A rental firm hires out palletizing cells to plants that bag feed, sugar and cement. Each unit moves from site to site several times a year. It works up to three shifts in dust, is hosed down, and is run by people who don't know it well. The firm needs a palletizing robot arm on a stand, with a bag gripper, that takes filled bags from a roller conveyor and stacks them on pallets. The bags are paper or woven plastic; they leak dust and sag. Losing air or power must not drop a bag. Knocks and overruns should damage only cheap, replaceable parts. The control cabinet, with drives and stop circuit, is a separate item. The firm also fits its own grippers, so the tool face must be standard.

| Item | Target or limit |
|---|---|
| Volume | 400 a year |
| Payload at the tool face, gripper included | 180 kg |
| Reach from the vertical turning axis | 3.15 m |
| Bags | 50 kg, 650 × 400 mm, 110 to 180 mm thick |
| Pallets, on their own conveyor | deck 600 mm above the floor, stack 1,800 mm high, bag centres 1.8 to 2.6 m from the axis |
| Infeed rollers | 80 mm pitch, 40 mm clear between them |
| Rate | 400 bags an hour |
| Turn about the vertical axis | at least ±160° |
| Floor space for the feet | 1,300 × 1,300 mm |
| Mass with stand and gripper | 2,700 kg at most |
| Supply | 400 V, 3.2 kW on average; air at 6 bar |
| Protection | arm IP67, gripper IP65 |
| Tool face | ISO 9409-1, 160 mm bolt circle |
| Parts that touch bags | replaced singly on site with hand tools |
| Cost to make, without cabinet | €45,000 |

---

**What the stack asks of the arm**

1. **Links.** The lower arm is 1,280 mm long and the upper arm 1,350. The elbow works between 20° and 160°. At 160° the wrist is 2,590 mm from the shoulder. The shoulder's 300 mm offset and the flange's 260 bring the reach to 3,150.

2. **Stand height.** The shoulder is 800 mm above the base. With the base on the floor, the far bag of the top layer would put the wrist 3.07 m from the shoulder, and the arm has 2.59. A 1,400 mm stand solves that. The far bag of the first layer then leans the lower arm to 81° of its 85°. A stand 100 mm taller would need just over 85°.

**Keeping weight off the arm**

3. **Both arm drives at the shoulder.** A drive at the elbow would add about 120 kg there, and 120 × 9.81 × 1.28 = 1.5 kN m on the lower arm. Instead, a 500 mm crank and a parallel bar work the upper arm. At either end of the elbow's range the bar keeps 500 × sin 20° = 171 mm of lever. The drive's 17 kN m peak then pulls 99 kN, or 43 MPa over the 2,300 mm² left across the bar's eyes.

4. **No motor for levelling.** A powered wrist pitch would need another drive at the far end. Two tie rods and a triangle at the elbow hold the flange vertical. The triangle's front corner lies at 40°, which leaves the upper rod the same 154 mm of lever at both ends of the upper arm's −20° to +120°. The payload's 180 × 9.81 × 0.26 = 459 N m becomes 3 kN in a 42 × 4 tube.

5. **Spring balancer.** Payload, wrist and upper arm (360 kg, partly estimated) load the lower arm with 360 × 9.81 × 1.275 = 4.5 kN m at 85°. The lower arm itself adds about 1.1. A counterweight 0.6 m behind the shoulder would weigh some 950 kg and break the mass limit. A gas cylinder needs its charge checked, which a hired machine may not get. Three nested steel springs pull with about 18 kN on a 307 mm lever at 85°, and so carry 5.5 kN m.

**Axis by axis**

| Axis | Needs | Ratio | Gives, rated / peak | Reducer rating |
|---|---|---|---|---|
| Waist | 8.1 kN m for the payload alone, to 130°/s in 0.5 s; the arm's own inertia is still to be added | 180.5:1 | 6 / 15 kN m | 6.86 kN m |
| Lower arm | 5.6 kN m static, 5.5 of it on the springs | 203.5:1 | 6.9 / 17 | 7.0 |
| Upper arm | 240 × 9.81 × 1.35 = 3.2 kN m for payload and wrist | 203.5:1 | 6.9 / 17 | 7.0 |
| Flange | 0.39 kN m, to bring 14.8 kg m² (180 kg spread over 880 × 460 mm) to 300°/s in 0.2 s | 81:1 | 0.55 / 1.5 | 0.60 |

6. **Three equal motors.** The first three axes use the same 40 N m servo motor, and both shoulder drives use the same reducer and gear cover. Motors sized separately would suit each axis better, but the €45,000 aim favours one type bought 1,200 times a year. It also leaves the renter one spare motor to stock for all three.

7. **Shoulder joint.** Eighteen M16 screws on a 216 mm circle carry 17 / (0.108 × 18) = 8.7 kN each by friction. Tightened to 318 N m they clamp with about 99 kN, which holds 15 kN at a friction of 0.15. A roller bearing between crank and lower arm lets both cheeks of the frame share the load.

**Turning without winding up cables**

8. **Hollow waist.** The waist motor stands off centre, so the harness can rise through a tube with a 118 mm bore. Its 0.75 m free length takes ±180°, or 240° a metre, on cables rated for 360°. A pin on the turning case swings a dog against fixed pins at ±183°. A fixed stop alone could not allow a full turn. The pins are soft and are renewed after a hard blow.

9. **Flange.** It turns ±300°, which would wrap hoses round the wrist. A through-bore swivel passes air, 24 V and the fieldbus.

**Carrying a bag that sags and leaks**

10. **Forks.** Suction cups leak on dusty woven bags, and side plates squeeze the bag out of shape. Two forks of ten tines reach under it, and a pad holds it from above. The tines are 30 mm wide at 80 pitch, which leaves 5 mm to the rollers on each side.

11. **Fork force.** A 50 kg bag lifted at 1 g, plus 960 N from the pad, puts 970 N on each fork. If it all sat on the tips, 101 mm inside the shaft, it would open the fork with 98 N m. The 80 mm cylinder pulls 2,827 N on a 68.6 mm lever and holds 194 N m. Detented valves keep fork and pad in place without current. If the air supply fails, a non-return valve at each valve block's inlet traps the air; how long it holds a bag is to be tested. It leaks away in the end, and a burst fork hose lets it out at once. So the need that losing air must not drop a bag is missed, and the gripper must not be released for building until each fork cylinder has an end lock, which a spring latches with the fork shut and only the air that opens the fork releases. The lock has to hold the 98 / 0.0686 = 1,430 N that the fork can put on it. Still to be worked out are the lock itself and room for its extra length beside the opposite fork, whose bearing screws must stay within reach. The model doesn't yet have the locks or that room.

12. **Release.** Each fork opens 40°. Its tips dip about 13 mm on the way, and its open tines stand about 120 to 285 mm outside the bag. Beside a bag already laid, the robot therefore has to let go above that bag, and the new one falls by up to about 205 mm.

**Making 400 a year**

- Base, frame, gear covers, both arms, crank and bar: ductile iron, sand cast, then milled and bored. At this volume patterns pay, and cores give closed hollow sections. The arms' walls are mostly 16 and 13 mm. The castings have 1.5° of draft and, on most machined faces, 3 mm of stock.
- Triangle and wrist housing: sand-cast A356, to save mass out on the arm.
- Stand: sawn square tube and cut plate, welded. The robot's four seats are milled afterwards in one plane.
- Tie rods: tube with turned eyes; all four eyes are alike.
- The arm's pivot pins and journals: turned, with ground seats.
- Forks: laser-cut plate and sawn bar, welded. Tines: bent aluminium bar, screwed on.
- Bought: motors, reducers, bearings, seals, cylinders, valves, swivel and buffers.

**Assembly and service**

1. Weld and mill the stand.
2. Bolt frame, waist reducer, cable tube and base together upside down. Turn them over and crane them onto the stand.
3. Lift lower arm and crank between the cheeks. Push in both reducers, then add covers and motors.
4. Hang the upper arm on two journals, with a shim ground to set the bearings.
5. Add bar, wrist, tie rods and triangle.
6. Lay the harness, close its clamps, those in the lower arm through hand holes, and pot it in its gland.
7. Hang the balancer while two jack screws hold its springs.
8. Bolt on the gripper, fill oil and grease, and set the axes to zero with a gauge pin.

The harness is renewed as one piece, and the balancer's bush from outside.

**Check against the brief**

- Volume: processes chosen for 400 a year.
- Payload: the drives cover the static load at full reach. Castings, pivots and the waist bearing's tilting load are to be tested.
- Reach: met, 3,150 mm.
- Bags: met by size. There is 460 mm between the fork arms, and 90 to 215 mm between tines and pad.
- Holding a bag without air: missed. The fork cylinders still need their end locks, and the gripper must not be released for building before they have them.
- Pallets: met for reach. The stack needs −2° to 81° of the lower arm and 8° to 88° of the upper. How neatly and safely bags land when they are dropped beside others is to be tested.
- Infeed: met by size, 5 mm a side. Whether gripper and conveyor line up that closely on each new site is to be tested.
- Rate: to be tested. Two quarter turns take 2.4 s of the 9 s cycle.
- Turn: met, ±180°.
- Floor space: met, 1,160 × 1,160 mm. The base's rear box overhangs the feet, 1.4 m up.
- Mass: met, about 2,395 kg, with stand and gripper estimated.
- Supply: 400 V and 6 bar met; average power to be tested. The balancer serves it.
- Protection: to be tested. Gaskets, shaft seals and the potted gland serve it.
- Tool face: met, eleven M12 threads and a 12 mm dowel on a 160 mm circle, round a 100 mm recess, as in ISO 9409-1.
- Parts that touch bags: met. A tine has two screws, the pad eight.
- Knocks and overruns: not shown. At full reach and 130°/s the payload alone carries 4.6 kJ. Whether the waist's pins can take that, and the buffers the blows of the two arms, before castings and reducers suffer has to be worked out; any stop that can't needs more travel.
- Site moves and new crews: to be tested. Each site needs sixteen M20 floor anchors and levelling. How to lift robot and stand together, and a guide for the crew, are still to be worked out.
- Cost: not costed; parts and hours must be priced against the €45,000 before release. Equal motors and reducers, sand castings and the tube stand serve it.

Trade-offs I accept, except where a point is still open:

- With the forks shut, the tines get no lower than 284 mm above the floor, so a pallet standing on the floor is out of reach.
- The spring wires see roughly 640 to 740 MPa at full lean and must be shot peened. Their can has no room for more spring. Open: their fatigue life, at up to 9,600 bags a day, must be calculated before release.
- Peak torque with the elbow near 20° or 160° is the hardest case for the bar's pivots. Open: 99 kN nearly reaches their bearings' static rating of about 108 kN, so they need a torque limit there or larger bearings.
- After a blow at full speed, at least the stop pins and buffers must be replaced.

design.py (build123d, millimetres) builds the pieces and their assembly, and ends with product, the parts list, where each made piece names the folder of its shop programs. Part 1 of 5:

FILE: design.py
"""Four-axis palletizing robot, 180 kg and 3.15 m, on its stand, with a fork gripper for bags.

Links are built with X along the link, Y across it in the arm's plane and Z along the pivots.
Sizes named _W lie along the pivots: positive on the tie-rod side, negative on the balancer side.
"""
import math
from collections import defaultdict
from contextlib import contextmanager, suppress
from functools import cache
from types import SimpleNamespace as Sizes

from build123d import *


def polar(r, angle, about=(0, 0)):
    return (about[0] + r * math.cos(math.radians(angle)), about[1] + r * math.sin(math.radians(angle)))


def ring_of(count, d, first=0, about=(0, 0)):
    return [polar(d / 2, first + 360 * k / count, about) for k in range(count)]


def grid(xs, ys):
    return [(x, y) for x in xs for y in ys]


def pair(half, about=0):
    return (about - half, about + half)


def pilot(d):
    """The milled bore for a bought spigot; its play grows with its size."""
    return d + 0.05 * math.ceil(d / 160)


# ---------------------------------------------------------------- axes and links
STAND_H = 1400
SHOULDER = (300, 800)  # from the waist axis and the base face
LOWER_L, UPPER_L, CRANK_L = 1280, 1350, 500
FLANGE_OUT, FLANGE_DOWN = 260, 247
REAR_CORNER, FRONT_CORNER = polar(445, 158), polar(450, 40)  # of the triangle; frame and wrist lugs repeat them
AXIS_2, AXIS_3 = 26, 53
RANGE_2, RANGE_3 = (-42, 85), (-20, 120)
ELBOW = polar(LOWER_L, 90 - AXIS_2, SHOULDER)
WRIST = polar(UPPER_L, -AXIS_3, ELBOW)
ROD_LUG = (SHOULDER[0] + REAR_CORNER[0], SHOULDER[1] + REAR_CORNER[1])
BALANCER_LUG = (SHOULDER[0] + 40, SHOULDER[1] + 305)
CENTRE = [(0, 0)]

# ---------------------------------------------------------------- foundry and shop
DRAFT, STOCK = 1.5, 3
BOSS_EDGE = 7  # larger than the stock, so that a faced boss keeps a rounded rim
FIXTURE_D = 8.5  # holes that hold a casting on the table and later drain it
PITCH = {3: 0.5, 4: 0.7, 5: 0.8, 6: 1, 8: 1.25, 10: 1.5, 12: 1.75, 16: 2, 20: 2.5, 24: 3, 27: 2}
CLEAR = {4: 4.5, 5: 5.5, 6: 6.6, 8: 9, 10: 11, 12: 13.5, 16: 17.5, 20: 22, 24: 26}
CENTRE_DEPTH = 5  # 60 degree hole for the tailstock
SLIP, TIGHT = 0.05, 0.07  # off or on the shaft
SEAT_ON, SEAT_IN = 0.02, 0.03  # bearing seats: ground m6 on shafts, bored N7 in housings
SEAT_FREE = 0.01  # rings that must slide: ground g6 on shafts, bored G7 in housings
DOWEL_D, DOWEL_L, DOWEL_OUT = 12, 24, 10
DOWEL_IN, DOWEL_FLOAT = DOWEL_L - DOWEL_OUT, 1  # so deep in its H7 hole, and free so far each way in the slot opposite
EDGE_BREAK, FLAME_BREAK = 0.5, 1.5  # chamfers on milled or laser-cut edges, and on flame-cut ones
ZERO_D = 8  # a gauge pin in two reamed holes sets axes 1 to 3 to their zero

# ---------------------------------------------------------------- stand
TOP_SIDE, TOP_T = 1040, 35
TOP_SEAT, TOP_SEAT_D = TOP_T - STOCK, 200  # four seats, milled in one plane after welding
LEG, LEG_WALL, LEG_AT = 160, 8, 430
BRACE, BRACE_WALL, BRACE_Z = 100, 6, 200
FOOT_SIDE, FOOT_T, ANCHOR_AT = 300, 20, 115
GUSSET, GUSSET_T = 140, 12
SPAN = 2 * LEG_AT - LEG
LEG_L = STAND_H - TOP_SEAT - FOOT_T

# ---------------------------------------------------------------- base
BASE_PARTING, APRON_TOP, SPINE_TOP, BOX_TOP, BASE_TOP = 6, 88, 160, 200, 215
BASE_WALL, BOX_FLOOR, BOLT_SEAT, BASE_CEILING = 24, 24, 50, 175
APRON = [(416, 240, 60), (240, 425, 120), (-240, 425, 120), (-420, 280, 60)]  # one side
APRON_ROOM = [(390, 230, 40), (228, 399, 96), (-230, 399, 96), (-335, 300, 40)]
CONE = [(0, 70, 0), (325, 70, 0), (300, 94, 30), (238, 116, 50), (197, 200, 20), (196, BASE_TOP + STOCK, 0), (0, BASE_TOP + STOCK, 0)]
CONE_ROOM = [(0, 0, 0), (270, 0, 0), (266, 72, 20), (216, 92, 40), (174, BASE_CEILING - STOCK, 10), (0, BASE_CEILING - STOCK, 0)]
BOX_FRONT, BOX_HEEL, BOX_HALF, BOX_CORNER, BOX_LEAN = -335, -647, 300, 85, 20
BOX_BROW = -716  # where the chamfer between the lid's face and the leaning back begins
FEET = (45, 135, 225, 315)
BASE_BOLTS = [polar(400, foot + side) for foot in FEET for side in pair(7.5)]  # M24
GUIDED_BOLTS = BASE_BOLTS[::4]
FOOT_MIDDLES = [polar(400, foot) for foot in FEET]  # each has an M20 thread for a lifting eye
LID, LID_OPENING, LID_T, GASKET_T = (18, -712), (52, -672), 5, 2  # how far inside the box's edge, and back to where
LID_SCREWS = grid([-692], range(-264, 265, 88)) + grid([-606, -520, -434], pair(264)) + grid([-370], range(-200, 201, 80))
RELIEF_AT = (-640, -180)
RELIEF_M, RELIEF_BORE = 32, 25  # its valve holds the box under 0.25 bar even with both air hoses off
PANEL_Z, PANEL, PANEL_OPENING, PANEL_T = 103, (440, 172), (380, 120), 5
PANEL_SEAT, PANEL_RISE = (PANEL[0] + 6, PANEL[1] + 6), 1  # a raised land, milled for the gasket
PANEL_SCREWS = grid(range(-205, 206, 82), pair(74)) + grid(pair(205), [0])
POWER_FLANGE, POWER_CUTOUT, POWER_SCREWS = (113, 43), (86, 36), grid(pair(51.5), pair(16))  # size 16 B bulkhead housing
SIGNAL_SOCKETS, AIR_UNIONS = [(-135, 10), (-90, 10)], [(90, -5), (135, -5)]
BRAKE_BUTTONS = grid((70, 100, 130, 160), [42])
BOARD, BOARD_T, BOARD_POST = (140, 100), 1.6, 40
BOARD_SCREWS = grid(pair(63), pair(43))
MEASURING_AT, RELEASE_AT = (-500, 185), (-500, -185)
BATTERY_AT, BATTERY_EARS = (-598, 190), 40
EARTHS = [(-560, -70), (-570, 50), (-540, 100)]  # for the supply, the panel and the lid
TRUNK_EARTHS = grid([-510], (-105, -35, 0, 35, 70))  # for the four motors and the arms
PANEL_STUD, LID_STUD = (40, -42), (-610, 100)  # earth studs
TRANSIT_D, TRANSIT_Z = 76, 96  # the cables' way through the box's front wall
GLAND = Sizes(flange=126, t=8, bore=60, span=(-20, 20), screws=ring_of(6, 104), foam=5, squeezed=3.5, trunk=30)

# ---------------------------------------------------------------- waist
WAIST = Sizes(carrier_d=424, case_d=580, case_from=265, top=380, spigot_d=180, bore=140, race_d=360, bearing_d=430)
CARRIER_BOLTS = ring_of(18, 270)  # M16
CASE_BOLTS = ring_of(24, 548, 7.5)  # M16
MODULE, PINION_TEETH, GEAR_TEETH, GEAR_FACE, BACKLASH = 2.5, 28, 142, 24, 0.12
WAIST_RATIO, SHOULDER_RATIO, WRIST_RATIO = 35.6, 203.5, 81
WAIST_MOTOR_ANGLE, WAIST_MOTOR_Z = 120, 440
WAIST_MOTOR_AT = polar(MODULE * (PINION_TEETH + GEAR_TEETH) / 2, WAIST_MOTOR_ANGLE)
TUBE_D, TUBE_FLANGE_Z, TUBE_SCREWS = 130, 207, ring_of(4, 156, 45)
TUBE_SEAL_D, TUBE_SEAL_T, TUBE_SEAL_TOP = 160, 12, 430
CARRIER_DOWEL, CASE_DOWEL, WAIST_ZERO, ZERO_EAR = [polar(135, 10)], [polar(274, 0)], polar(312, 160), (390, 416)
DRAIN_ANGLE, DRAIN_Z = 200, 240
# A pin under the turning case swings a dog on the base against one of two like pins, which stops the waist at 183 degrees each way
STOP_R, STOP_SEAT, STOP_PIN_D, STOP_PIN_L = 243, 210, 30, 80
DOG = Sizes(pivot=(0, 340), pivot_d=16, reach=110, r=16, t=50, swing=26, bears=88)
STOP_POSTS = [polar(DOG.r + STOP_PIN_D / 2, side * (DOG.swing + 90) - 90, polar(DOG.bears, side * DOG.swing - 90, DOG.pivot)) for side in (1, -1)]

# ---------------------------------------------------------------- frame and shoulder
PLATE_R, PLATE_BOTTOM, PLATE_TOP, GEAR_ROOF = 302, 374, 432, 408
CHEEK_R, CHEEK_W, CHEEK_T = 258, 235, 40
SADDLE_Z, SADDLE_R = 409, 19
LUG_R, LUG_W, RING_R, RING_W = 58, 258, 212, 290
CHEEK_FOOT = [(35, 400, 15), (425, 415, 30)]
CHEEK_RIBS = [((95, 462), (175, 660)), ((415, 440), (435, 670))]
CHEEK_SLOT = [(250, 513, 30), (315, 513, 30)]
BUFFER_D, BUFFER_H = 50, 35  # between the arms
# Stops of axes 2 and 3. Forward, the lower arm lies down on two buffers; the crank's bridge and a heel on each hub meet the others
FRONT_BUFFER_D, STOP_BUFFER_D, STOP_BUFFER_H, OVERRUN = 80, 63, 25, 1
FRONT_BUFFER_X, FRONT_BUFFER_W, FRONT_WALL_FROM = 150, 47, 100
HEEL_R, HEEL_W, LOWER_HEEL, CRANK_HEEL = 205, 180, 160, -80
HEEL = [(110, -95, 10), (240, -36, 14), (240, 0, 10), (110, 0, 10)]
BRIDGE_STOP, BRIDGE_STOP_ANGLE, BRIDGE_STOP_W = (205, 158), 86, -115
ZERO_R, LOWER_ZERO, CRANK_ZERO = 235, -25, 30  # from the link's own line
FRAME_EYES = grid([330], pair(110)), [(-255, 0)]  # M16 threads for DIN 580 lifting eyes, through the saddle and blind in the plate
SELF_CENTRE = 0.4  # extra play of the far reducer in its cheek: it takes its place from the crank's bearing before it is bolted
FRAME_CLAMP_AT, FRAME_CLAMP_Z, WAIST_CLAMP_AT = (135, 0), 468, (-30, -130)
# The harness hangs from a clamp high on the near cheek, beside the crank, and comes back down through a second one
CHEEK_CLAMPS = {"riser": (15, 820), "return": (58, 625)}
MOUTH = Sizes(d=204, t=8, high=16, bore=114, screws=ring_of(3, 186, 60))  # turns with the frame, and keeps the harness off the fixed tube's rim
HUB_W, OUTPUT_W, MOTOR_W = 208, 203, 388
COVER_D, COVER_T = 400, 20
WAIST_PLUGS = [polar(205, 195), polar(205, 230)]  # one to fill and suck out the oil, one to vent
COVER_PLUGS = ring_of(2, 226, 90)  # oil filling and draining
OUTPUT_O_RING = 250  # round the shoulder reducer's through bolts
# Cycloidal reducers, from the output face inward
BIG_RV = Sizes(output_d=270, case_d=320, flange_d=395, case=(12, 133), flange=(87, 125), length=135, race_d=250, bearing=(296, 24), seal=10,
               input_d=50, case_bolts=ring_of(24, 350, 7.5), case_m=12, output_bolts=ring_of(18, 216, 10), output_m=16,
               dowel=[(75, 0)], dowel_d=DOWEL_D)
SMALL_RV = Sizes(output_d=130, case_d=160, flange_d=196, case=(4, 65), flange=(8, 21), length=62, race_d=116, bearing=(144, 12), seal=7,
                 input_d=36, case_bolts=ring_of(12, 178, 15), case_m=8, output_bolts=ring_of(12, 76)[1:], output_m=10,
                 dowel=ring_of(12, 76)[:1], dowel_d=8)
# Servo motors, from the flange face back
BIG_MOTOR = Sizes(flange=180, flange_t=18, body=(88, 38), length=260, spigot=114.3, bolts=ring_of(4, 200, 45), m=12, shaft=(32, 54), key=(10, 8, 36), draw=(10, 35),
                  journal=40, seal=55, bearing=(80, 18), stator=(160, 102, 30, 160), brake=(140, 28), resolver=(72, 16), cover=24,
                  sockets=[((-18, -116, 205), (0, 0, -1)), ((24, -108, 195), (0, 0, -1))], socket_d=(42, 26))
SMALL_MOTOR = Sizes(flange=130, flange_t=12, body=(63, 28), length=180, spigot=110, bolts=ring_of(4, 145, 45), m=8, shaft=(22, 45), key=(6, 6, 28), draw=(6, 35),
                    journal=25, seal=40, bearing=(52, 15), stator=(112, 68, 24, 100), brake=(96, 20), resolver=(52, 14), cover=20,
                    sockets=[((22, 82, z), (1, 0, 0)) for z in (105, 140)], socket_d=(21, 21))
SPIGOT_L, CORD = 8, 3

# ---------------------------------------------------------------- arms: rows of x, y from, y to, half width
LOWER_ROWS = [(0, -150, 120, 135), (90, -190, 95, 135), (190, -218, 52, 135), (320, -228, 40, 134), (600, -203, 36, 122),
              (850, -165, 42, 122), (1060, -125, 55, 135), (1180, -96, 60, 135), (1280, -62, 60, 135)]
LOWER_WALL, LOWER_HUB_R, LOWER_HUB_W, NECK_R, FORK_R, FORK_W = 16, 160, 143, 152, 82, 145
LOWER_FIELD, FIELD_RISE = [(292, -172, 8), (600, -150, 8), (912, -100, 8), (912, -16, 8), (338, -16, 8), (0, 0, -328)], 3
HUB_GAP, HUB_GAP_TO, FORK_GAP, FORK_GAP_FROM = 90, 190, 98, 1080
FORK_SWELL = 14  # the walls thicken inward toward the fork, where the waist's torque twists the open end of the box
FRONT_WALL_Y, FRONT_WALL_LEAN, FRONT_WALL_R = -168, 16, 50  # the front wall curves into both hub discs, where the torque of axis 2 enters it
LOWER_CLAMPS, LOWER_CLAMP_W = [(330, -95), (880, -58)], 95
# Opposite each clamp the far wall has a hand hole with a cover
HAND_HOLE, HAND_COVER, HAND_COVER_T, HAND_SEATS, HAND_SCREWS = (110, 72), (146, 108), 3, (138, 129), grid(pair(62), pair(43))
LOWER_EARTH, LOWER_EARTH_W, UPPER_EARTH, UPPER_EARTH_W = (370, -72), 105, (1040, 28), -78
LOWER_EYE, UPPER_EYE = (600, -83), (345, 120)  # M12 threads for lifting
ARM_BUFFERS, ARM_BUFFER_Y = (470, 810), 62
SUPPORT_W = -119  # middle of the bearing between crank and lower arm
UPPER_ROWS = [(-500, -40, 48, 64), (-430, -10, 122, 65), (-330, 45, 200, 72), (-220, 62, 265, 79), (-110, 60, 305, 80), (0, 55, 312, 80),
              (200, 60, 290, 80), (450, 70, 255, 78), (720, 36, 212, 74), (1000, -14, 148, 70), (1250, -48, 82, 66), (1350, -52, 52, 66)]
UPPER_WALL, ELBOW_R, ELBOW_CHEEK, ELBOW_W, BELLY_GAP, EYE_R, NOSE_W = 13, 84, 85, 93, 52, 62, 76
ELBOW_HUB_R = 62  # a hub joins both cheeks, bears the cups' thrust and holds their grease
UPPER_SLOTS = [[(95, 205, 33), (205, 190, 33)], [(430, 165, 32), (625, 137, 32)]]
NOSE_HOLE, NOSE_HOLE_D = (1135, 70), 20  # in the near side; it airs and drains the hollow
UPPER_OUTLET = [(880, 92, 24), (960, 76, 24)]
UPPER_CLAMP, UPPER_CLAMP_W, NOSE_CLAMP, NOSE_CLAMP_W = (290, 178), 50, (1110, 46), -115
CRANK_FACE, CRANK_PARTING, CRANK_BACK, CRANK_BRIDGE = -152, -157, -206, 225
CRANK_LOBE = [(0, 0, NECK_R + 6), (CRANK_BRIDGE - 24, -5, 28), (CRANK_BRIDGE - 24, 138, 28)]
CRANK_FOOT_R = 35  # the bridge curves into the hub plate, where the bar's force bends both; its stop face stays flat
CRANK_ARM = [(188, 35, 20), (CRANK_L, 0, EYE_R + 4), (255, 95, 60), (188, 140, 20)]
CRANK_SLOT = [(208, -120, 0), (640, -120, 0), (640, 130, 0), (440, 130, 0), (420, 52, 20), (255, 115, 40), (208, 115, 15)]
CLEVIS_GAP, CLEVIS_W, BAR_W = 38, 70, 32
BAR_ROWS = [(0, -38, 38, 24), (130, -42, 42, 23), (640, -45, 45, 25), (1150, -42, 42, 23), (1280, -38, 38, 24)]

# ---------------------------------------------------------------- levelling linkage and pivots
ROD_W, ROD_D, ROD_WALL = 178, 42, 4
ROD_EYE_D, ROD_EYE_W, ROD_SOCKET = 110, 22, 49
ROD_BEVEL, ROD_SPIGOT = 3, ROD_D - 2 * ROD_WALL - 0.5  # the tube is welded through its wall, over a spigot of the eye
TRIANGLE_W, TRIANGLE_T, TRIANGLE_HUB, CORNER_R = 232, 36, (164, 260), 50
TRIANGLE_WINDOW = [(-56, 192, 21), (-20, 197, 21)]
TRIANGLE_POCKETS = [[(-292, 189), (-175, 207), (-175, 97)], [(125, 130), (125, 254), (230, 271)]]
CAP_D, CAP_H, CAP_SCREWS = 150, 22, ring_of(4, 130, 45)
# Bearings: bore, outside, width, bore of the shoulder, circlip groove and thickness, thrust washer
ROD_BEARING = Sizes(d=40, od=80, b=28, shoulder=70, groove=83.5, clip=2.5, washer=(100, 12))
BAR_BEARING = Sizes(d=50, od=90, b=28, shoulder=78, groove=93.5, clip=3, washer=(108, 22))
ELBOW_BEARING = Sizes(d=65, od=100, b=23, shoulder=91)
WRIST_BEARING = Sizes(d=50, od=80, b=20, shoulder=72)
THRUST_PLAY = 0.25  # between an eye and its thrust washer, so that the link rolls 0.3 degrees at most
SUNK, SEALED, SEAL_T = 2, 8, 7  # tapered bearings lie so far under their face, behind a cap or behind a DIN 3760 seal
TRIANGLE_TRACK = 75  # under the triangle's seal
SHIM_T, SHIM_PLATE = 3.2, 4  # ground to suit each elbow, between 3.0 and 3.9
LOCK_NUTS = {40: (1.5, 53, 11), 50: (1.5, 65, 13), 65: (2, 85, 12), 80: (2, 105, 15)}  # pitch, outside, height
ROD_PIN = Sizes(d=50, head=84, screws=ring_of(3, 68))
BAR_PIN = Sizes(d=60, head=94, screws=ring_of(3, 78))
PIN_HEAD_T, COLLAR_REACH, SLEEVE_L = 8, 38, 56
JOURNAL_D, NEAR_JOURNAL_END, NUT_WELL, TIE_M = 80, 272, 32, 20
JOURNAL_SHANK, JOURNAL_SPIGOT, JOURNAL_SPIGOT_L = 62, 42, 22  # the far journal reaches across into the near one

# ---------------------------------------------------------------- balancer, from its upper eye down
BALANCER_W = -LUG_W - COLLAR_REACH
FAR_JOURNAL_END = -BALANCER_W + 39
BALANCER_L = math.dist(ELBOW, BALANCER_LUG)
CAN_D, CAN_WALL, CAN = 219, 6, (98, 750)
CAN_BORE, SPRING_SEAT, SPRING_STEP = 207.5, 740, 6  # the bore is honed
BAND_W, BAND_T, BAND_PLAY, LAND_PLAY = 9.7, 2.5, 0.1, 1.2  # ISO 10766 guide strip round the piston
EYE_SHANK, EYE_SHANK_W, EYE_PLATE, STUD_M, STUD_L = 86, 56, 45, 27, 27  # both eyes are screwed on
PISTON_ROD_L, PISTON_T, PISTON_HUB = 740, 16, 20
BUSH_D, BUSH_L, BUSH_HEAD, WIPER_T, NIPPLE_Z, VENT_AT = 52, 46, 22, 7, 11, (79, 0)
PISTON_Z = BALANCER_L - EYE_SHANK - PISTON_ROD_L - PISTON_HUB
# Three nested springs of alternate hand, each a step further in, 42 N/mm together: 6.2 kN with the arm upright,
# 18 kN and 5.6 kN m at full reach, where the wires see 640 to 740 MPa
SPRINGS = {"Balancer spring": Sizes(wire=19, od=200, coils=11.5, free=765, inset=0),
           "Middle spring": Sizes(wire=15, od=154, coils=15, free=770, inset=SPRING_STEP),
           "Inner spring": Sizes(wire=11.5, od=108, coils=19.5, free=700, inset=2 * SPRING_STEP)}
# The outer spring is stable by itself. A sleeve between the other two guides both, with 2 of play a side
SPRING_SLEEVE_L, SPRING_PLAY = 296, 4
# Two M16x1.5 x 60 screws in the head push the piston, which locks the springs and sets the eyes to their pins; plugs close the threads in use
JACK_HOLES, HEAD_FLAT = ring_of(2, 144, 90), 172

# ---------------------------------------------------------------- wrist, from its pivot
BOWL_R, BOWL_BOTTOM, BOWL_TOP, WRIST_OUTPUT = 112, -147, -76, -168
WRIST_GAP, WRIST_SIDE, WRIST_W = 80, 120, 125
WRIST_LUG_W = ROD_W - COLLAR_REACH
WRIST_WEB = (-112, -96)  # ties the cheeks behind the bowl
WRIST_CLAMP, WRIST_CLAMP_W = (175, -60), -138
# Oil goes in at the lower port in the far cheek, up to its level, and air leaves by the upper one.
# It drains by a plug in the middle of the reducer's output, which a key reaches through the open gripper
WRIST_PLUGS, WRIST_PLUG_W = [(FLANGE_OUT - 17, BOWL_TOP - 24), (FLANGE_OUT + 17, BOWL_TOP - 14)], WRIST_SIDE - 2
OUTPUT_RECESS, DRAIN_M, DRAIN_L = 5, 10, 8
# Axis 4 is at zero when a pin in the flange's rim touches the gauge pin, which hangs through a long reamed hole in the housing
ZERO_PIN = Sizes(angle=165, length=50, sunk=18, touches=124)
WRIST_ZERO = polar(ZERO_D, ZERO_PIN.angle - 90, polar(ZERO_PIN.touches, ZERO_PIN.angle))
# Tool face after ISO 9409-1-160-11-M12; the gripper takes every second thread
FLANGE_D, FLANGE_T, FLANGE_NECK, FLANGE_RECESS, FLANGE_SPIGOT = 200, 20, 120, 100, 50
TOOL_HOLES = ring_of(12, 160)
TOOL_DOWEL, TOOL_THREADS, TOOL_BOLTS = TOOL_HOLES[:1], TOOL_HOLES[1:], TOOL_HOLES[1::2]
FLANGE_L = FLANGE_DOWN + WRIST_OUTPUT
SWIVEL_SCREWS, SWIVEL_SPLIT, SWIVEL_TOP = ring_of(2, 176, 45), 44, 76
TORQUE_PIN = Sizes(r=104, d=10, length=60, sunk=20, bush=16)  # keeps the swivel's stator from turning; a rubber bush lets it float
SWIVEL_INLETS, OUTLET_Z, OUTLETS = grid([134], (24, 0, -24)), 32, pair(12)

# ---------------------------------------------------------------- gripper, from the tool face
DECK, DECK_T, DECK_PILOT = (880, 460), 15, 60
RAIL, RAIL_WALL, RAIL_Y, RAIL_BOLTS = 50, 4, 200, (*pair(345), *pair(115))
SHAFT_D, SHAFT_L, SHAFT_Y = 25, 940, 160
SHAFT_BODY, SHAFT_BODY_L = 35, 780  # between the bearings, where the arms are welded on
BLOCK_X, BLOCK_H, BLOCK_FOOT, BLOCK_BOLTS = 415, 36.5, 16, pair(52.5)  # UCP205
SHAFT_Z = -DECK_T - BLOCK_H
FORK_T, FORK_ARMS, FORK_OUT, FORK_OPEN = 12, (*pair(80), *pair(320)), 105, 40
COMB_AT, COMB_L, COMB_H, COMB_T, COMB_LEVELS = pair(200), 360, 30, 10, (-174, -259)
TINES = [80 * k for k in range(-2, 3)]
TINE_W, TINE_T, TINE_EDGE, TINE_R, TINE_DOWN, TINE_IN = 30, 12, 2, 35, 214, 222
LEVER_X, LEVER_T, LEVER_PIN, CLEVIS_PIN = 360, 15, polar(73, -90 - FORK_OPEN / 2), 16
CYLINDER_D, CYLINDER_L, CYLINDER_STROKE, CYLINDER_PORTS = 80, 220, 50, (46, 130)
CYLINDER_PORT_TOP = 60
BRACKET_Y, BRACKET_Z = SHAFT_Y + LEVER_PIN[0] - CYLINDER_L, SHAFT_Z + LEVER_PIN[1]
BRACKET_FOOT, BRACKET_SCREWS = pair(36, -16), (-41, -16, 9)
REAR_GAP, REAR_HALF, PIVOT_BUSH_D, LEVER_BUSH_D = 50, 45, 24, 18  # ISO 15552 MP2 rear clevis for bore 80; ISO 3547 bush
PAD, PAD_T, PAD_LIP, PAD_R, PAD_WINDOW = (520, 300), 3, 25, 3, 200
PRESS_X, PRESS_L, PRESS_STROKE, PRESS_SCREWS = 170, 185, 125, grid(pair(15), pair(22))
PRESS_PORTS = [(15, -35), (35, -50)]
VALVE_X, VALVE_SCREWS, VALVE_PORTS, VALVE_PORT_Z = 262, [(0, -26), (0, 74)], (-5, 55, 15, 35), 25
# Magnetic switches in the cylinders' T-slots report each fork shut and open, the pad up, and the pad right down, which means no bag
SWITCH, SWITCH_LEAD = (24, 5, 5), 9
FORK_SLOT = Plane((0, 48, 16), (1, 0, 0), (0, 1, 0))
PAD_SLOT = Plane((24, -10, 0), (0, 0, -1), (1, 0, 0))
FORK_SWITCHES, PAD_SWITCHES = {"shut": 61, "open": 61 + CYLINDER_STROKE}, {"far": 26, "near": 26 + PRESS_STROKE}
NODE_INPUTS, NODE_INPUT_Z = (10, 30, -10), 52  # sockets of the valve block's bus node
CLAMP_L = 30
ARM_CLAMP = Sizes(bore=21, wide=56, high=40, screws=grid([0], pair(20)))
MOTOR_CLAMP = Sizes(bore=15, wide=48, high=30, screws=grid([0], pair(16)))
TRUNK_CLAMP = Sizes(bore=31, wide=70, high=50, screws=grid([0], pair(26)))


# ================================================================ sketches and cast bodies
def belt(*circles):
    """The face inside a belt laid anticlockwise round circles (x, y, r); a negative r is a hollow."""
    normals = [math.degrees(math.atan2(b[1] - a[1], b[0] - a[0]) - math.acos((a[2] - b[2]) / math.dist(a[:2], b[:2])))
               for a, b in zip(circles, circles[1:] + circles[:1])]
    edges = []
    for k, (a, b) in enumerate(zip(circles, circles[1:] + circles[:1])):
        on, off = normals[k - 1], normals[k]
        if a[2]:
            wrap = (off - on) % 360 if a[2] > 0 else -((on - off) % 360)
            edges.append(Edge.make_three_point_arc(*(polar(a[2], angle, a) for angle in (on, on + wrap / 2, off))))
        edges.append(Edge.make_line(polar(a[2], off, a), polar(b[2], off, b)))
    return Face(Wire(edges))


def rounded(*corners):
    """A polygon, anticlockwise, with a radius at each corner (x, y, r)."""
    circles = []
    for k, (x, y, r) in enumerate(corners):
        before, after = corners[k - 1], corners[(k + 1) % len(corners)]
        come, go = math.atan2(y - before[1], x - before[0]), math.atan2(after[1] - y, after[0] - x)
        turn = (go - come + math.pi) % math.tau - math.pi
        r = math.copysign(r, turn)
        circles.append((*polar(r / math.cos(turn / 2), math.degrees(come + turn / 2) + 90, (x, y)), r))
    return belt(*circles)


def oblong(length, width, r, at=(0, 0)):
    (x0, x1), (y0, y1) = pair(length / 2, at[0]), pair(width / 2, at[1])
    return rounded((x0, y0, r), (x1, y0, r), (x1, y1, r), (x0, y1, r))


def disc(r, at=(0, 0)):
    return Face(Wire.make_circle(r, Plane(origin=at)))


def polygon(*points):
    return Face(Wire.make_polygon(points))


def both_sides(side):
    return rounded(*side, *((x, -y, r) for x, y, r in reversed(side)))


def above(z, plane=Plane.XY):
    """A face at z that looks along the plane's normal."""
    return plane.offset(z)


def below(z, plane=Plane.XY):
    """A face at z that looks against the plane's normal; its y runs the other way."""
    return Plane(plane.offset(z).origin, plane.x_dir, -plane.z_dir)


def radial(r, angle, z=0, about=(0, 0)):
    """A face that looks outward from a round."""
    return Plane((*polar(r, angle, about), z), (0, 0, 1), (*polar(1, angle), 0))


def flipped(points):
    return [(x, -y) for x, y in points]


def pad(sketch, height, edge, plane=Plane.XY):
    """A cast boss: drafted, with a rounded top edge."""
    boss = Solid.extrude_taper(sketch, (0, 0, height), DRAFT)
    return plane * boss.fillet(edge, boss.faces().sort_by(Axis.Z)[-1].edges())


def twin(sketch, half, edge, plane=Plane.XY):
    """A cast body that is drafted both ways from its parting."""
    boss = pad(sketch, half, edge)
    return plane * boss.fuse(boss.mirror(Plane.XY))


def blended(body, r):
    """Adds a boss or rib with a fillet round its foot."""
    add(body)
    seam = Compound(edges(Select.NEW))
    foot = [edge for edge in edges(Select.LAST).sort_by(Axis((0, 0, 0), (1, 2, 3))) if seam.distance_to(edge @ 0.5) < 0.01]
    for start in range(len(foot)):
        with suppress(ValueError):  # on a loft the fillet closes only from some edges
            return fillet(foot[start:] + foot[:start], r)


def prism(sketch, z0, z1, plane=Plane.XY, edge=0):
    body = Solid.extrude(sketch, (0, 0, z1 - z0))
    ends = body.faces().sort_by(Axis.Z)
    return plane.offset(z0) * (body.fillet(edge, ends[0].edges() + ends[-1].edges()) if edge else body)


def eased(rows, x):
    """The row at x, on curves that pass through the given rows and never overshoot them."""
    rates = [[(v - u) / (b[0] - a[0]) for u, v in zip(a, b)] for a, b in zip(rows, rows[1:])]
    slopes = [rates[0], *([2 * p * q / (p + q) if p * q > 0 else 0 for p, q in zip(a, b)] for a, b in zip(rates, rates[1:])), rates[-1]]
    k = max(i for i in range(len(rates)) if i == 0 or rows[i][0] <= x)
    h = rows[k + 1][0] - rows[k][0]
    t = (x - rows[k][0]) / h
    return [(1 + 2 * t) * (1 - t) ** 2 * a + t * (1 - t) ** 2 * h * p + t * t * (3 - 2 * t) * b + t * t * (t - 1) * h * q
            for a, b, p, q in zip(rows[k], rows[k + 1], slopes[k], slopes[k + 1])]


def sections(rows, corner, wall=0, span=None, step=80):
    """Drafted, round-cornered sections along a link; with a wall, those of the room inside it."""
    start, end = span or (rows[0][0], rows[-1][0])
    count, faces = round((end - start) / step), []
    for k in range(count + 1):
        x, y0, y1, half = eased(rows, start + (end - start) * k / count)
        ahead = eased(rows, x + 1)
        y0, y1, half = y0 + wall * math.hypot(1, ahead[1] - y0), y1 - wall * math.hypot(1, ahead[2] - y1), half - wall
        lean = half * math.tan(math.radians(1.5 * DRAFT))
        faces.append(Plane.YZ.offset(x) * rounded((y1, 0, 0), (y1 - lean, half, corner), (y0 + lean, half, corner),
                                                  (y0, 0, 0), (y0 + lean, -half, corner), (y1 - lean, -half, corner)))
    return faces


def gear_outline(teeth):
    """Involute teeth of 20 degrees, one of them on +X."""
    pitch, pressure = MODULE * teeth / 2, math.radians(20)
    base, root, tip = pitch * math.cos(pressure), pitch - 1.25 * MODULE, pitch + MODULE

    def half(r):
        roll = math.acos(min(base / r, 1))
        return math.degrees((math.pi * MODULE / 2 - BACKLASH) / (2 * pitch) + math.tan(pressure) - pressure - math.tan(roll) + roll)

    edges = []
    for at in (360 * k / teeth for k in range(teeth)):
        edges += [Edge.make_three_point_arc(*(polar(r, at - half(r)) for r in (root, pitch, tip))),
                  Edge.make_three_point_arc(*(polar(tip, at + side * half(tip)) for side in (-1, 0, 1))),
                  Edge.make_three_point_arc(*(polar(r, at + half(r)) for r in (tip, pitch, root))),
                  Edge.make_line(polar(root, at + half(root)), polar(root, at + 360 / teeth - half(root)))]
    return Face(Wire(edges))


# ================================================================ machined features
# Each cuts the part that is being built, and is listed in FEATURES for that piece's programs.
FEATURES = []


def sink(plane, points, *profile):
    """Cuts a round profile of (diameter, depth) at each point of a face."""
    tool = Solid.revolve(Plane.XZ * polygon((0, -profile[0][1]), *((d / 2, -depth) for d, depth in profile), (0, -profile[-1][1])), 360, Axis.Z)
    add([plane * Pos(point) * tool for point in points], mode=Mode.SUBTRACT)


def spot_face(name, plane, points, d, inner=0, stock=STOCK):
    FEATURES.append(Sizes(kind="spot face", name=name, plane=plane, points=points, d=d, inner=inner, stock=stock))
    for point in points:
        area = disc(d / 2, point).cut(disc(inner / 2, point)) if inner else disc(d / 2, point)
        extrude(plane * area, stock + 1, dir=plane.z_dir, mode=Mode.SUBTRACT)


def rim_face(name, plane, at, size, opening, cutter=20):
    FEATURES.append(Sizes(kind="rim", name=name, plane=plane, points=[at], size=size, opening=opening, stock=STOCK, cutter=cutter))
    extrude(plane * oblong(*size, cutter / 2, at), STOCK + 1, mode=Mode.SUBTRACT)


def bore(name, plane, points, d, depth, cored=0, lead=1, fit="H7"):
    FEATURES.append(Sizes(kind="bore", name=name, plane=plane, points=points, d=d, depth=depth, cored=cored, lead=lead, fit=fit))
    sink(plane, points, *([(d + 2 * lead, 0)] if lead else []), (d, lead), (d, depth))


def drilled(name, plane, points, d, depth, jig=False, reamed=False):
    FEATURES.append(Sizes(kind="hole", name=name, plane=plane, points=points, d=d, depth=depth, jig=jig, reamed=reamed))
    sink(plane, points, (d, 0), (d, depth))


def tapped(name, plane, points, m, depth, jig=False, pitch=None):
    pitch = pitch or PITCH[m]
    core, under = round(m - pitch + 0.01, 1), depth + 3 * pitch
    FEATURES.append(Sizes(kind="thread", name=name, plane=plane, points=points, m=m, pitch=pitch, thread=depth, d=core, depth=under, jig=jig))
    sink(plane, points, (m, 0), (m, depth), (core, depth), (core, under))


def dowel_slot(plane, at, d=DOWEL_D):
    """Points at the pilot in the middle of the face: the pilot centres the joint, and the dowel only clocks it."""
    width, depth = d + SLIP, DOWEL_OUT + 1
    ends = [polar(way, math.degrees(math.atan2(at[1], at[0])), at) for way in pair(DOWEL_FLOAT)]
    slot, mouth = (plane * belt(*((x, y, width / 2 + lead) for x, y in ends)) for lead in (0, EDGE_BREAK))
    FEATURES.append(Sizes(kind="slot", name="dowel slot", plane=plane, points=ends, d=width, depth=depth))
    FEATURES.append(Sizes(kind="edges", name="dowel slot", plane=plane, points=[at], rims=[(slot.outer_wire(), -1)], lead=EDGE_BREAK))
    extrude(slot, depth, dir=-plane.z_dir, mode=Mode.SUBTRACT)
    loft([mouth, Pos(plane.z_dir * -EDGE_BREAK) * slot], mode=Mode.SUBTRACT)


def chamfered_plate(outline, t, lead):
    """A plate whose outline and windows are chamfered on both faces; its screw holes stay as cut."""
    def rims(face):
        return [*((window, -1) for window in face.inner_wires() if window.length > math.pi * CLEAR[8]), (face.outer_wire(), 1)]

    extrude(outline, t)
    chamfer([edge for face in faces().filter_by(Plane.XY) for rim, _ in rims(face) for edge in rim.edges()], lead)
    FEATURES.extend(Sizes(kind="edges", name="cut edges", plane=face, points=CENTRE, rims=rims(outline), lead=lead) for face in (below(0), above(t)))


def zero_hole(plane, at, depth):
    drilled("zero gauge", plane, [at], ZERO_D, depth, jig=True, reamed=True)


def fixture_holes(plane, points, z0, z1):
    """Holes right through a casting, which lies between z0 and z1 there."""
    FEATURES.append(Sizes(kind="fixture", name="fixture holes", plane=plane.offset(z1), points=points, d=FIXTURE_D, depth=z1 - z0))
    sink(plane.offset(z1), points, (FIXTURE_D, 0), (FIXTURE_D, z1 - z0))


def clipped_seat(plane, points, bearing, middle):
    """Seat, shoulder and DIN 472 groove of a bearing whose middle lies so far under the face."""
    bore("bearing seat", plane, points, bearing.od - SEAT_IN, middle + bearing.b / 2, cored=bearing.shoulder, fit="N7")
    floor, width = middle - bearing.b / 2, bearing.clip + 0.15
    FEATURES.append(Sizes(kind="groove", name="circlip groove", plane=plane, points=points, d=bearing.groove, depth=floor, width=width))
    sink(plane, points, (bearing.groove, floor - width), (bearing.groove, floor))


def pin_seat(plane, at, pin, depth, boss_r):
    """Face, bore and three threads for a flanged pivot pin."""
    spot_face("pin boss", plane, [at], 2 * boss_r + 4, inner=pin.d - 12)
    bore("pin bore", plane, [at], pin.d, depth, cored=pin.d - 2 * STOCK)
    tapped("pin screws", plane, [(at[0] + x, at[1] + y) for x, y in pin.screws], 6, 14)


def steps(z, *rows, edge=1.0, hollow=False):
    """A turned contour from z through rows of (diameter, z where it ends), with its outer corners chamfered."""
    way, points = -1 if hollow else 1, []
    for k, (d, end) in enumerate(rows):
        drops = [way * (d - rows[j][0]) / 2 if 0 <= j < len(rows) else 3 * edge for j in (k - 1, k + 1)]
        first, last = (min(edge, round(0.4 * drop, 1)) if drop > 0 else 0 for drop in drops)
        points += [(d - 2 * way * first, z)] * bool(first) + [(d, z + first), (d, end - last)] + [(d - 2 * way * last, end)] * bool(last)
        z = end
    return points


def turned(outside, inside=(), mode=Mode.ADD):
    """Revolves contours of (diameter, z) about Z."""
    FEATURES.append(Sizes(kind="turned", outside=outside, inside=list(inside)))
    back = list(inside)[::-1] or [(0, outside[-1][1]), (0, outside[0][1])]
    revolve(Plane.XZ * polygon(*((d / 2, z) for d, z in outside + back)), Axis.Z, mode=mode)


def sleeve(d, od, z0, z1, mode=Mode.ADD):
    turned([(od, z0), (od, z1)], [(d, z0), (d, z1)], mode)


def neck(d, root, z0, z1):
    FEATURES.append(Sizes(kind="neck", d=d, root=root, z0=min(z0, z1), z1=max(z0, z1)))
    sleeve(root, d + 1, z0, z1, Mode.SUBTRACT)


def threaded(m, tip, end):
    """A lock nut's or rod's thread from the tip, with its relief."""
    pitch = LOCK_NUTS[m][0] if m in LOCK_NUTS else PITCH[m]
    FEATURES.append(Sizes(kind="threaded", m=m, pitch=pitch, tip=tip, end=end))
    neck(m, m - 1.6 * pitch, end, end + math.copysign(2 * pitch, end - tip))


def cut_holes(points, d, z0, z1, plane=Plane.XY):
    add([prism(disc(d / 2, point), z0, z1, plane) for point in points], mode=Mode.SUBTRACT)


# ================================================================ castings
SIDE = Plane.XZ  # the arm's plane, for base and frame
UPWARD = Plane((0, 0, 0), (1, 0, 0), (0, 1, 0))  # looks along a link's Y
PANEL_FACE = Plane((BOX_HEEL - PANEL_Z * math.tan(math.radians(BOX_LEAN)), 0, PANEL_Z), (0, -1, 0),
                   (-math.cos(math.radians(BOX_LEAN)), 0, -math.sin(math.radians(BOX_LEAN))))
WRIST_AXIS = Plane((FLANGE_OUT, 0, 0), (1, 0, 0), (0, 1, 0))
ARM_NIPPLES = [radial(ELBOW_HUB_R, 205), radial(EYE_R, 0, about=(UPPER_L, 0))]  # between the bearings of elbow and wrist
DRAIN_FACE = Plane((*polar(WAIST.carrier_d / 2 - 2, DRAIN_ANGLE), DRAIN_Z), z_dir=(*polar(1, DRAIN_ANGLE), 0))
CHEEK_SEATS = {hold: Plane((x, CHEEK_T / 2 - CHEEK_W, z), (0, 0, 1), (0, 1, 0)) for hold, (x, z) in CHEEK_CLAMPS.items()}
GLAND_FACE = Plane((BOX_FRONT - BASE_WALL - 2, 0, TRANSIT_Z), (0, -1, 0), (-1, 0, 0))


def buffer_seat(turn, at, looks, w):
    """The seat of a buffer that meets a link's face, which lies at a point and looks that way, when the link stands at that angle."""
    seat = SIDE.location * Pos(*SHOULDER, w) * Rot(0, 0, turn) * Pos(polar(STOP_BUFFER_H, looks, at)) * Rot(0, 0, looks + 90)
    return Plane(seat * Rot(-90, 0, 0))


def front_face():
    """Where the lower arm's front meets its buffers, and which way it looks there."""
    y, ahead = (eased(LOWER_ROWS, FRONT_BUFFER_X + k)[1] for k in (0, 1))
    return (FRONT_BUFFER_X, y), math.degrees(math.atan(ahead - y)) - 90


FRONT_SEATS = [buffer_seat(90 - RANGE_2[1] - OVERRUN / 2, *front_face(), w) for w in pair(FRONT_BUFFER_W)]
HEEL_SEATS = [buffer_seat(90 - RANGE_2[0] + OVERRUN + LOWER_HEEL, (HEEL_R, -4), 90, HEEL_W),
              buffer_seat(180 - RANGE_3[1] - OVERRUN + CRANK_HEEL, (HEEL_R, 0), -90, -HEEL_W)]
BRIDGE_SEAT = buffer_seat(180 - RANGE_3[0] + OVERRUN, BRIDGE_STOP, BRIDGE_STOP_ANGLE, BRIDGE_STOP_W)


def around(at, points):
    return [(at[0] + x, at[1] + y) for x, y in points]


def box_plan(inset, back, r=20):
    """The rear box from above; its front corners give way to the base bolts."""
    front, half, corner = BOX_FRONT - inset, BOX_HALF - inset, BOX_CORNER - round(0.6 * inset)
    return both_sides([(front, half - corner, r), (front - corner, half, r), (back, half, r)])


@cache
def base_skin():
    with BuildPart() as skin:
        parting = above(BASE_PARTING)
        add(pad(both_sides(APRON), APRON_TOP - BASE_PARTING, 14, parting))
        add(pad(box_plan(0, BOX_HEEL - 140, 35), BOX_TOP + STOCK - BASE_PARTING, 12, parting))
        add(pad(both_sides([(-100, 150, 35), (BOX_FRONT - 60, 150, 35)]), SPINE_TOP - BASE_PARTING, 24, parting))
        revolve(Plane.XZ * rounded(*CONE), Axis.Z)
        add(pad(belt((0, 150, 40), (*STOP_POSTS[0], 40), (*DOG.pivot, 22), (*STOP_POSTS[1], 40)), STOP_SEAT + STOCK - 80, 2, above(80)))  # under the waist's stop
        for foot in FEET:
            add(Rot(0, 0, foot) * pad(oblong(76, 176, 30, (398, 0)), BASE_PARTING + STOCK, 2, below(BASE_PARTING)))
            add(Rot(0, 0, foot) * pad(oblong(160, 166, 30, (438, 0)), 45, 3, below(BOLT_SEAT + STOCK + 45)), mode=Mode.SUBTRACT)
    return skin.part


@cache
def base_rooms():
    with BuildPart() as room:
        add(pad(both_sides(APRON_ROOM), APRON_TOP - BASE_WALL, 10))
        revolve(Plane.XZ * rounded(*CONE_ROOM), Axis.Z)
        for foot in FEET:  # each foot with its rib to the cone
            rib = both_sides([(520, 104, 0), (338, 104, 50), (338, 11, 15), (205, 11, 10)])
            add(Rot(0, 0, foot) * prism(rib, -1, BASE_CEILING), mode=Mode.SUBTRACT)
        add(pad(belt((0, 205, 18), (*STOP_POSTS[0], 18), (0, DOG.pivot[1] - 20, 18), (*STOP_POSTS[1], 18)), STOP_SEAT - 48, 10))
        add(prism(disc(WAIST.spigot_d / 2 - STOCK), 0, BASE_TOP + 10))
        add(prism(oblong(252, 114, 14, (0, TRANSIT_Z - 3)), BOX_FRONT + 4, -100, Plane.YZ))  # cable tunnel
        add(prism(disc(TRANSIT_D / 2, (0, TRANSIT_Z)), *pair(50, BOX_FRONT), Plane.YZ))
        box = prism(box_plan(BASE_WALL + 2, BOX_HEEL - 100), BOX_FLOOR, BOX_TOP - 22, edge=8)
        add(box.split(PANEL_FACE.offset(-BASE_WALL), Keep.BOTTOM))
        add(prism(box_plan(*LID_OPENING), BOX_TOP - 26, BOX_TOP + 10))
        add(prism(oblong(*PANEL_OPENING, 15), -40, STOCK + 1, PANEL_FACE))
        seat = prism(oblong(*PANEL_SEAT, 17), -PANEL_RISE, STOCK, PANEL_FACE)
        add(prism(oblong(700, 400, 0), -PANEL_RISE, 200, PANEL_FACE).cut(seat))  # the core forms the overhanging back
        add(prism(polygon(*around((BOX_BROW, BOX_TOP), [(-10, -10), (10, 10), (-10, 10)])), *pair(BOX_HALF + 10), SIDE))
    return [room.part]


def make_base():
    with BuildPart() as base:
        add(base_skin())
        add(base_rooms(), mode=Mode.SUBTRACT)
        fixture_holes(Plane.XY, [(0, -380), (360, 0), (0, 380)], APRON_TOP - BASE_WALL - 2, APRON_TOP)
        sole, top, lid, floor = below(0), above(BASE_TOP), above(BOX_TOP), above(BOX_FLOOR)
        spot_face("feet", sole, CENTRE, 890, inner=716)
        bore("guide sleeve seats", sole, flipped(GUIDED_BOLTS), 35, 14)
        spot_face("seat of the carrier bolts", below(BASE_CEILING), CENTRE, 304, inner=WAIST.spigot_d - 12)
        spot_face("reducer face", top, CENTRE, 400, inner=WAIST.spigot_d - 12)
        bore("reducer pilot", top, CENTRE, pilot(WAIST.spigot_d), BASE_TOP - BASE_CEILING + 1, cored=WAIST.spigot_d - 2 * STOCK)
        drilled("carrier bolts", top, CARRIER_BOLTS, CLEAR[16], BASE_TOP - BASE_CEILING + 1)
        dowel_slot(top, *CARRIER_DOWEL)
        zero_hole(above(SPINE_TOP), WAIST_ZERO, 14)
        stop = above(STOP_SEAT)
        rim_face("stop face", stop, (0, 287), (224, 158), (60, 0))
        bore("stop pins", stop, STOP_POSTS, STOP_PIN_D, STOP_PIN_L / 2)
        tapped("pivot of the dog", stop, [DOG.pivot], 12, 22)
        spot_face("bolt seats", above(BOLT_SEAT), BASE_BOLTS + FOOT_MIDDLES, 48)
        tapped("lifting eyes", above(BOLT_SEAT), FOOT_MIDDLES, 20, 32, jig=True)
        drilled("bolt holes", sole, flipped(BASE_BOLTS), CLEAR[24], BOLT_SEAT + STOCK)
        rim_face("lid face", lid, (BOX_FRONT - 195, 0), (400, 2 * BOX_HALF + 10), (220, 430))
        tapped("lid screws", lid, LID_SCREWS, 6, 13)
        rim_face("panel seat", PANEL_FACE, (0, 0), (PANEL_SEAT[0] + 6, PANEL_SEAT[1] + 6), PANEL_OPENING)
        tapped("panel screws", PANEL_FACE, PANEL_SCREWS, 6, 12, jig=True)
        tapped("board posts", floor, around(MEASURING_AT, BOARD_SCREWS) + around(RELEASE_AT, BOARD_SCREWS), 4, 10, jig=True)
        tapped("battery screws", floor, around(BATTERY_AT, grid([0], pair(BATTERY_EARS))), 4, 10, jig=True)
        tapped("earth screws", floor, EARTHS + TRUNK_EARTHS, 6, 10, jig=True)  # blind, so that the box stays sealed
        tapped("gland screws", GLAND_FACE, GLAND.screws, 6, 16, jig=True)
    return base.part

@cache
def frame_skin():
    with BuildPart() as skin:
        revolve(Plane.XZ * rounded((0, PLATE_BOTTOM, 0), (PLATE_R, PLATE_BOTTOM, 3), (PLATE_R, PLATE_TOP, 14), (0, PLATE_TOP, 0)), Axis.Z)
        add(twin(belt((150, SADDLE_Z, SADDLE_R), (428, SADDLE_Z, SADDLE_R)), CHEEK_W, 4, SIDE))  # saddle
        ring = (*SHOULDER, CHEEK_R)
        add(twin(belt(*CHEEK_FOOT, ring, (*ROD_LUG, LUG_R + 6), (-100, 660, -120)), CHEEK_T / 2, 10, above(CHEEK_W, SIDE)))
        add(twin(belt(*CHEEK_FOOT, ring, (*BALANCER_LUG, LUG_R + 6), ring), CHEEK_T / 2, 10, above(-CHEEK_W, SIDE)))
        for face, seen, lug in ((above(CHEEK_W, SIDE), list, ROD_LUG), (below(-CHEEK_W, SIDE), flipped, BALANCER_LUG)):
            blended(pad(disc(RING_R, *seen([SHOULDER])), RING_W + STOCK - CHEEK_W, 6, face), 10)
            add(pad(disc(LUG_R - 8, *seen([lug])), LUG_W + STOCK - CHEEK_W, BOSS_EDGE, face))
            for rib in CHEEK_RIBS:
                blended(pad(belt(*((x, y, 16) for x, y in seen(rib))), 46, 10, face), 3)
        blended(pad(belt((-25, 995, 16), (260, 985, 16)), 46, 10, above(CHEEK_W, SIDE)), 5)  # rib to the tie rod's lug
        motor = Plane(Pos(*WAIST_MOTOR_AT, WAIST.top + 4) * Rot(0, 0, WAIST_MOTOR_ANGLE))
        add(pad(oblong(BIG_MOTOR.flange + 8, BIG_MOTOR.flange + 8, 26), WAIST_MOTOR_Z + STOCK - WAIST.top - 4, 2, motor))
        for seat, d, foot in (*((seat, FRONT_BUFFER_D, 414) for seat in FRONT_SEATS), (BRIDGE_SEAT, STOP_BUFFER_D, 210)):  # buffer posts
            x, y, z = seat.offset(-20).origin
            add(prism(disc(d / 2 + 3), -34, 0, seat, edge=3))
            add(prism(rounded((foot - 26, 410, 6), (foot + 26, 410, 6), (x + 26, z, 6), (x - 26, z, 6)), *pair(16, -y), SIDE, edge=4))
        for seat in HEEL_SEATS:  # brackets on the cheeks
            inward = math.copysign(1, seat.origin.Y * seat.y_dir.Y)
            add(prism(oblong(STOP_BUFFER_D + 7, STOP_BUFFER_D + 25, 12, (0, 10 * inward)), -50, 0, seat, edge=3))
        add(prism(belt((*WAIST_ZERO, 15), (0.9 * WAIST_ZERO[0], 0.9 * WAIST_ZERO[1], 24)), *ZERO_EAR, edge=3))
        blended(pad(oblong(40, 80, 10, FRAME_CLAMP_AT), FRAME_CLAMP_Z - 420, 3, above(420)), 8)
    return skin.part


@cache
def frame_rooms():
    with BuildPart() as gears:
        add(prism(disc(WAIST.case_d / 2 - STOCK), PLATE_BOTTOM - 10, WAIST.top - STOCK))
        add(prism(belt((0, 0, 236), (*WAIST_MOTOR_AT, 41)), PLATE_BOTTOM - 8, GEAR_ROOF, edge=3))
        add(prism(disc(WAIST.bore / 2), PLATE_BOTTOM, PLATE_TOP + 10))
        add(prism(disc(39, WAIST_MOTOR_AT), PLATE_BOTTOM, WAIST_MOTOR_Z + 10))
    through = pair(RING_W + 10)
    return [gears.part, prism(disc(BIG_RV.case_d / 2 - STOCK, SHOULDER), *through, SIDE), prism(belt(*CHEEK_SLOT), *through, SIDE),
            *(prism(disc(ROD_PIN.d / 2 - STOCK, lug), *through, SIDE) for lug in (ROD_LUG, BALANCER_LUG))]


def make_frame():
    with BuildPart() as frame:
        add(frame_skin())
        add(frame_rooms(), mode=Mode.SUBTRACT)
        fixture_holes(Plane.XY, WAIST_PLUGS, GEAR_ROOF - 1, PLATE_TOP)
        fixture_holes(Plane.XY, grid([335], (-170, 0, 170)), WAIST.top, PLATE_TOP)
        for w in pair(CHEEK_W):
            fixture_holes(SIDE, [(65, 580), (365, 470), (528, 850)], *pair(CHEEK_T / 2 + 1, w))
        seat = below(WAIST.top)
        bore("waist reducer seat", below(PLATE_BOTTOM), CENTRE, pilot(WAIST.case_d), WAIST.top - PLATE_BOTTOM, cored=460)
        tapped("waist reducer bolts", seat, CASE_BOLTS, 16, 28)
        dowel_slot(seat, *CASE_DOWEL)
        zero_hole(above(ZERO_EAR[1]), WAIST_ZERO, ZERO_EAR[1] - ZERO_EAR[0] + 1)
        for side, seen, lug, play, zero in ((lambda w: above(w, SIDE), list, ROD_LUG, 0, 90 + LOWER_ZERO),
                                            (lambda w: below(-w, SIDE), flipped, BALANCER_LUG, SELF_CENTRE, 180 + CRANK_ZERO)):
            axis = seen([SHOULDER])
            spot_face("reducer face", side(RING_W), axis, 2 * RING_R + 4, inner=BIG_RV.case_d - 12)
            bore("reducer pilot", side(RING_W), axis, pilot(BIG_RV.case_d) + play, RING_W - CHEEK_W + CHEEK_T / 2 + 1, cored=BIG_RV.case_d - 2 * STOCK)
            tapped("reducer bolts", side(RING_W), around(*axis, BIG_RV.case_bolts), 12, 26)
            pin_seat(side(LUG_W), *seen([lug]), ROD_PIN, 44, LUG_R - 8)
            zero_hole(side(CHEEK_W + CHEEK_T / 2), *seen([polar(ZERO_R, zero, SHOULDER)]), CHEEK_T + 1)
        motor = above(WAIST_MOTOR_Z)
        spot_face("motor face", motor, [WAIST_MOTOR_AT], 246, inner=70)
        bore("motor pilot", motor, [WAIST_MOTOR_AT], pilot(BIG_MOTOR.spigot), SPIGOT_L + 1, cored=78)
        tapped("motor screws", motor, ring_of(4, 200, 45 + WAIST_MOTOR_ANGLE, WAIST_MOTOR_AT), 12, 20)
        spot_face("seal face", above(TUBE_SEAL_TOP), CENTRE, MOUTH.d + 4, inner=WAIST.bore - 6, stock=PLATE_TOP - TUBE_SEAL_TOP)
        bore("seal seat", above(TUBE_SEAL_TOP), CENTRE, TUBE_SEAL_D, TUBE_SEAL_T, cored=WAIST.bore)
        spot_face("oil plug seats", above(TUBE_SEAL_TOP), WAIST_PLUGS, 30, stock=PLATE_TOP - TUBE_SEAL_TOP)
        tapped("oil plugs", above(TUBE_SEAL_TOP), WAIST_PLUGS, 16, 25, pitch=1.5)
        for buffer in (*FRONT_SEATS, *HEEL_SEATS, BRIDGE_SEAT):
            tapped("buffer stud", buffer, CENTRE, 12, 21, jig=True)
        for z, eyes, depth in zip((SADDLE_Z + SADDLE_R, PLATE_TOP), FRAME_EYES, (2 * SADDLE_R + 2 * PITCH[16], 27)):
            tapped("lifting eyes", above(z), eyes, 16, depth, jig=True)
        tapped("clamp screws", above(FRAME_CLAMP_Z), around(FRAME_CLAMP_AT, TRUNK_CLAMP.screws), 6, 14, jig=True)
        tapped("motor cable clamp", above(PLATE_TOP), around(WAIST_CLAMP_AT, MOTOR_CLAMP.screws), 6, 13, jig=True)
        tapped("cable guide", above(TUBE_SEAL_TOP), MOUTH.screws, 6, 14, jig=True)
        for face in CHEEK_SEATS.values():
            tapped("cheek clamp screws", face, TRUNK_CLAMP.screws, 6, 14, jig=True)
    return frame.part


COVER_W = OUTPUT_W + BIG_RV.flange[1]
COVER_H = MOTOR_W - COVER_W


@cache
def gear_cover_skin():
    with BuildPart() as skin:
        rim, top = COVER_T + STOCK, COVER_H + STOCK
        revolve(Plane.XZ * rounded((0, -STOCK, 0), (COVER_D / 2, -STOCK, 0), (COVER_D / 2 - 1, rim, 6), (159, rim, 3), (146, top, 10), (0, top, 0)), Axis.Z)
    return skin.part


@cache
def gear_cover_rooms():
    with BuildPart() as room:
        mouth, neck_r = BIG_RV.case_d / 2 - STOCK, BIG_MOTOR.spigot / 2 - STOCK
        revolve(Plane.XZ * rounded((0, -10, 0), (mouth, -10, 0), (mouth, 12, 2), (128, 12, 4), (126, 30, 4), (neck_r, 30, 0), (neck_r, COVER_H + 10, 0), (0, COVER_H + 10, 0)), Axis.Z)
    return [room.part]
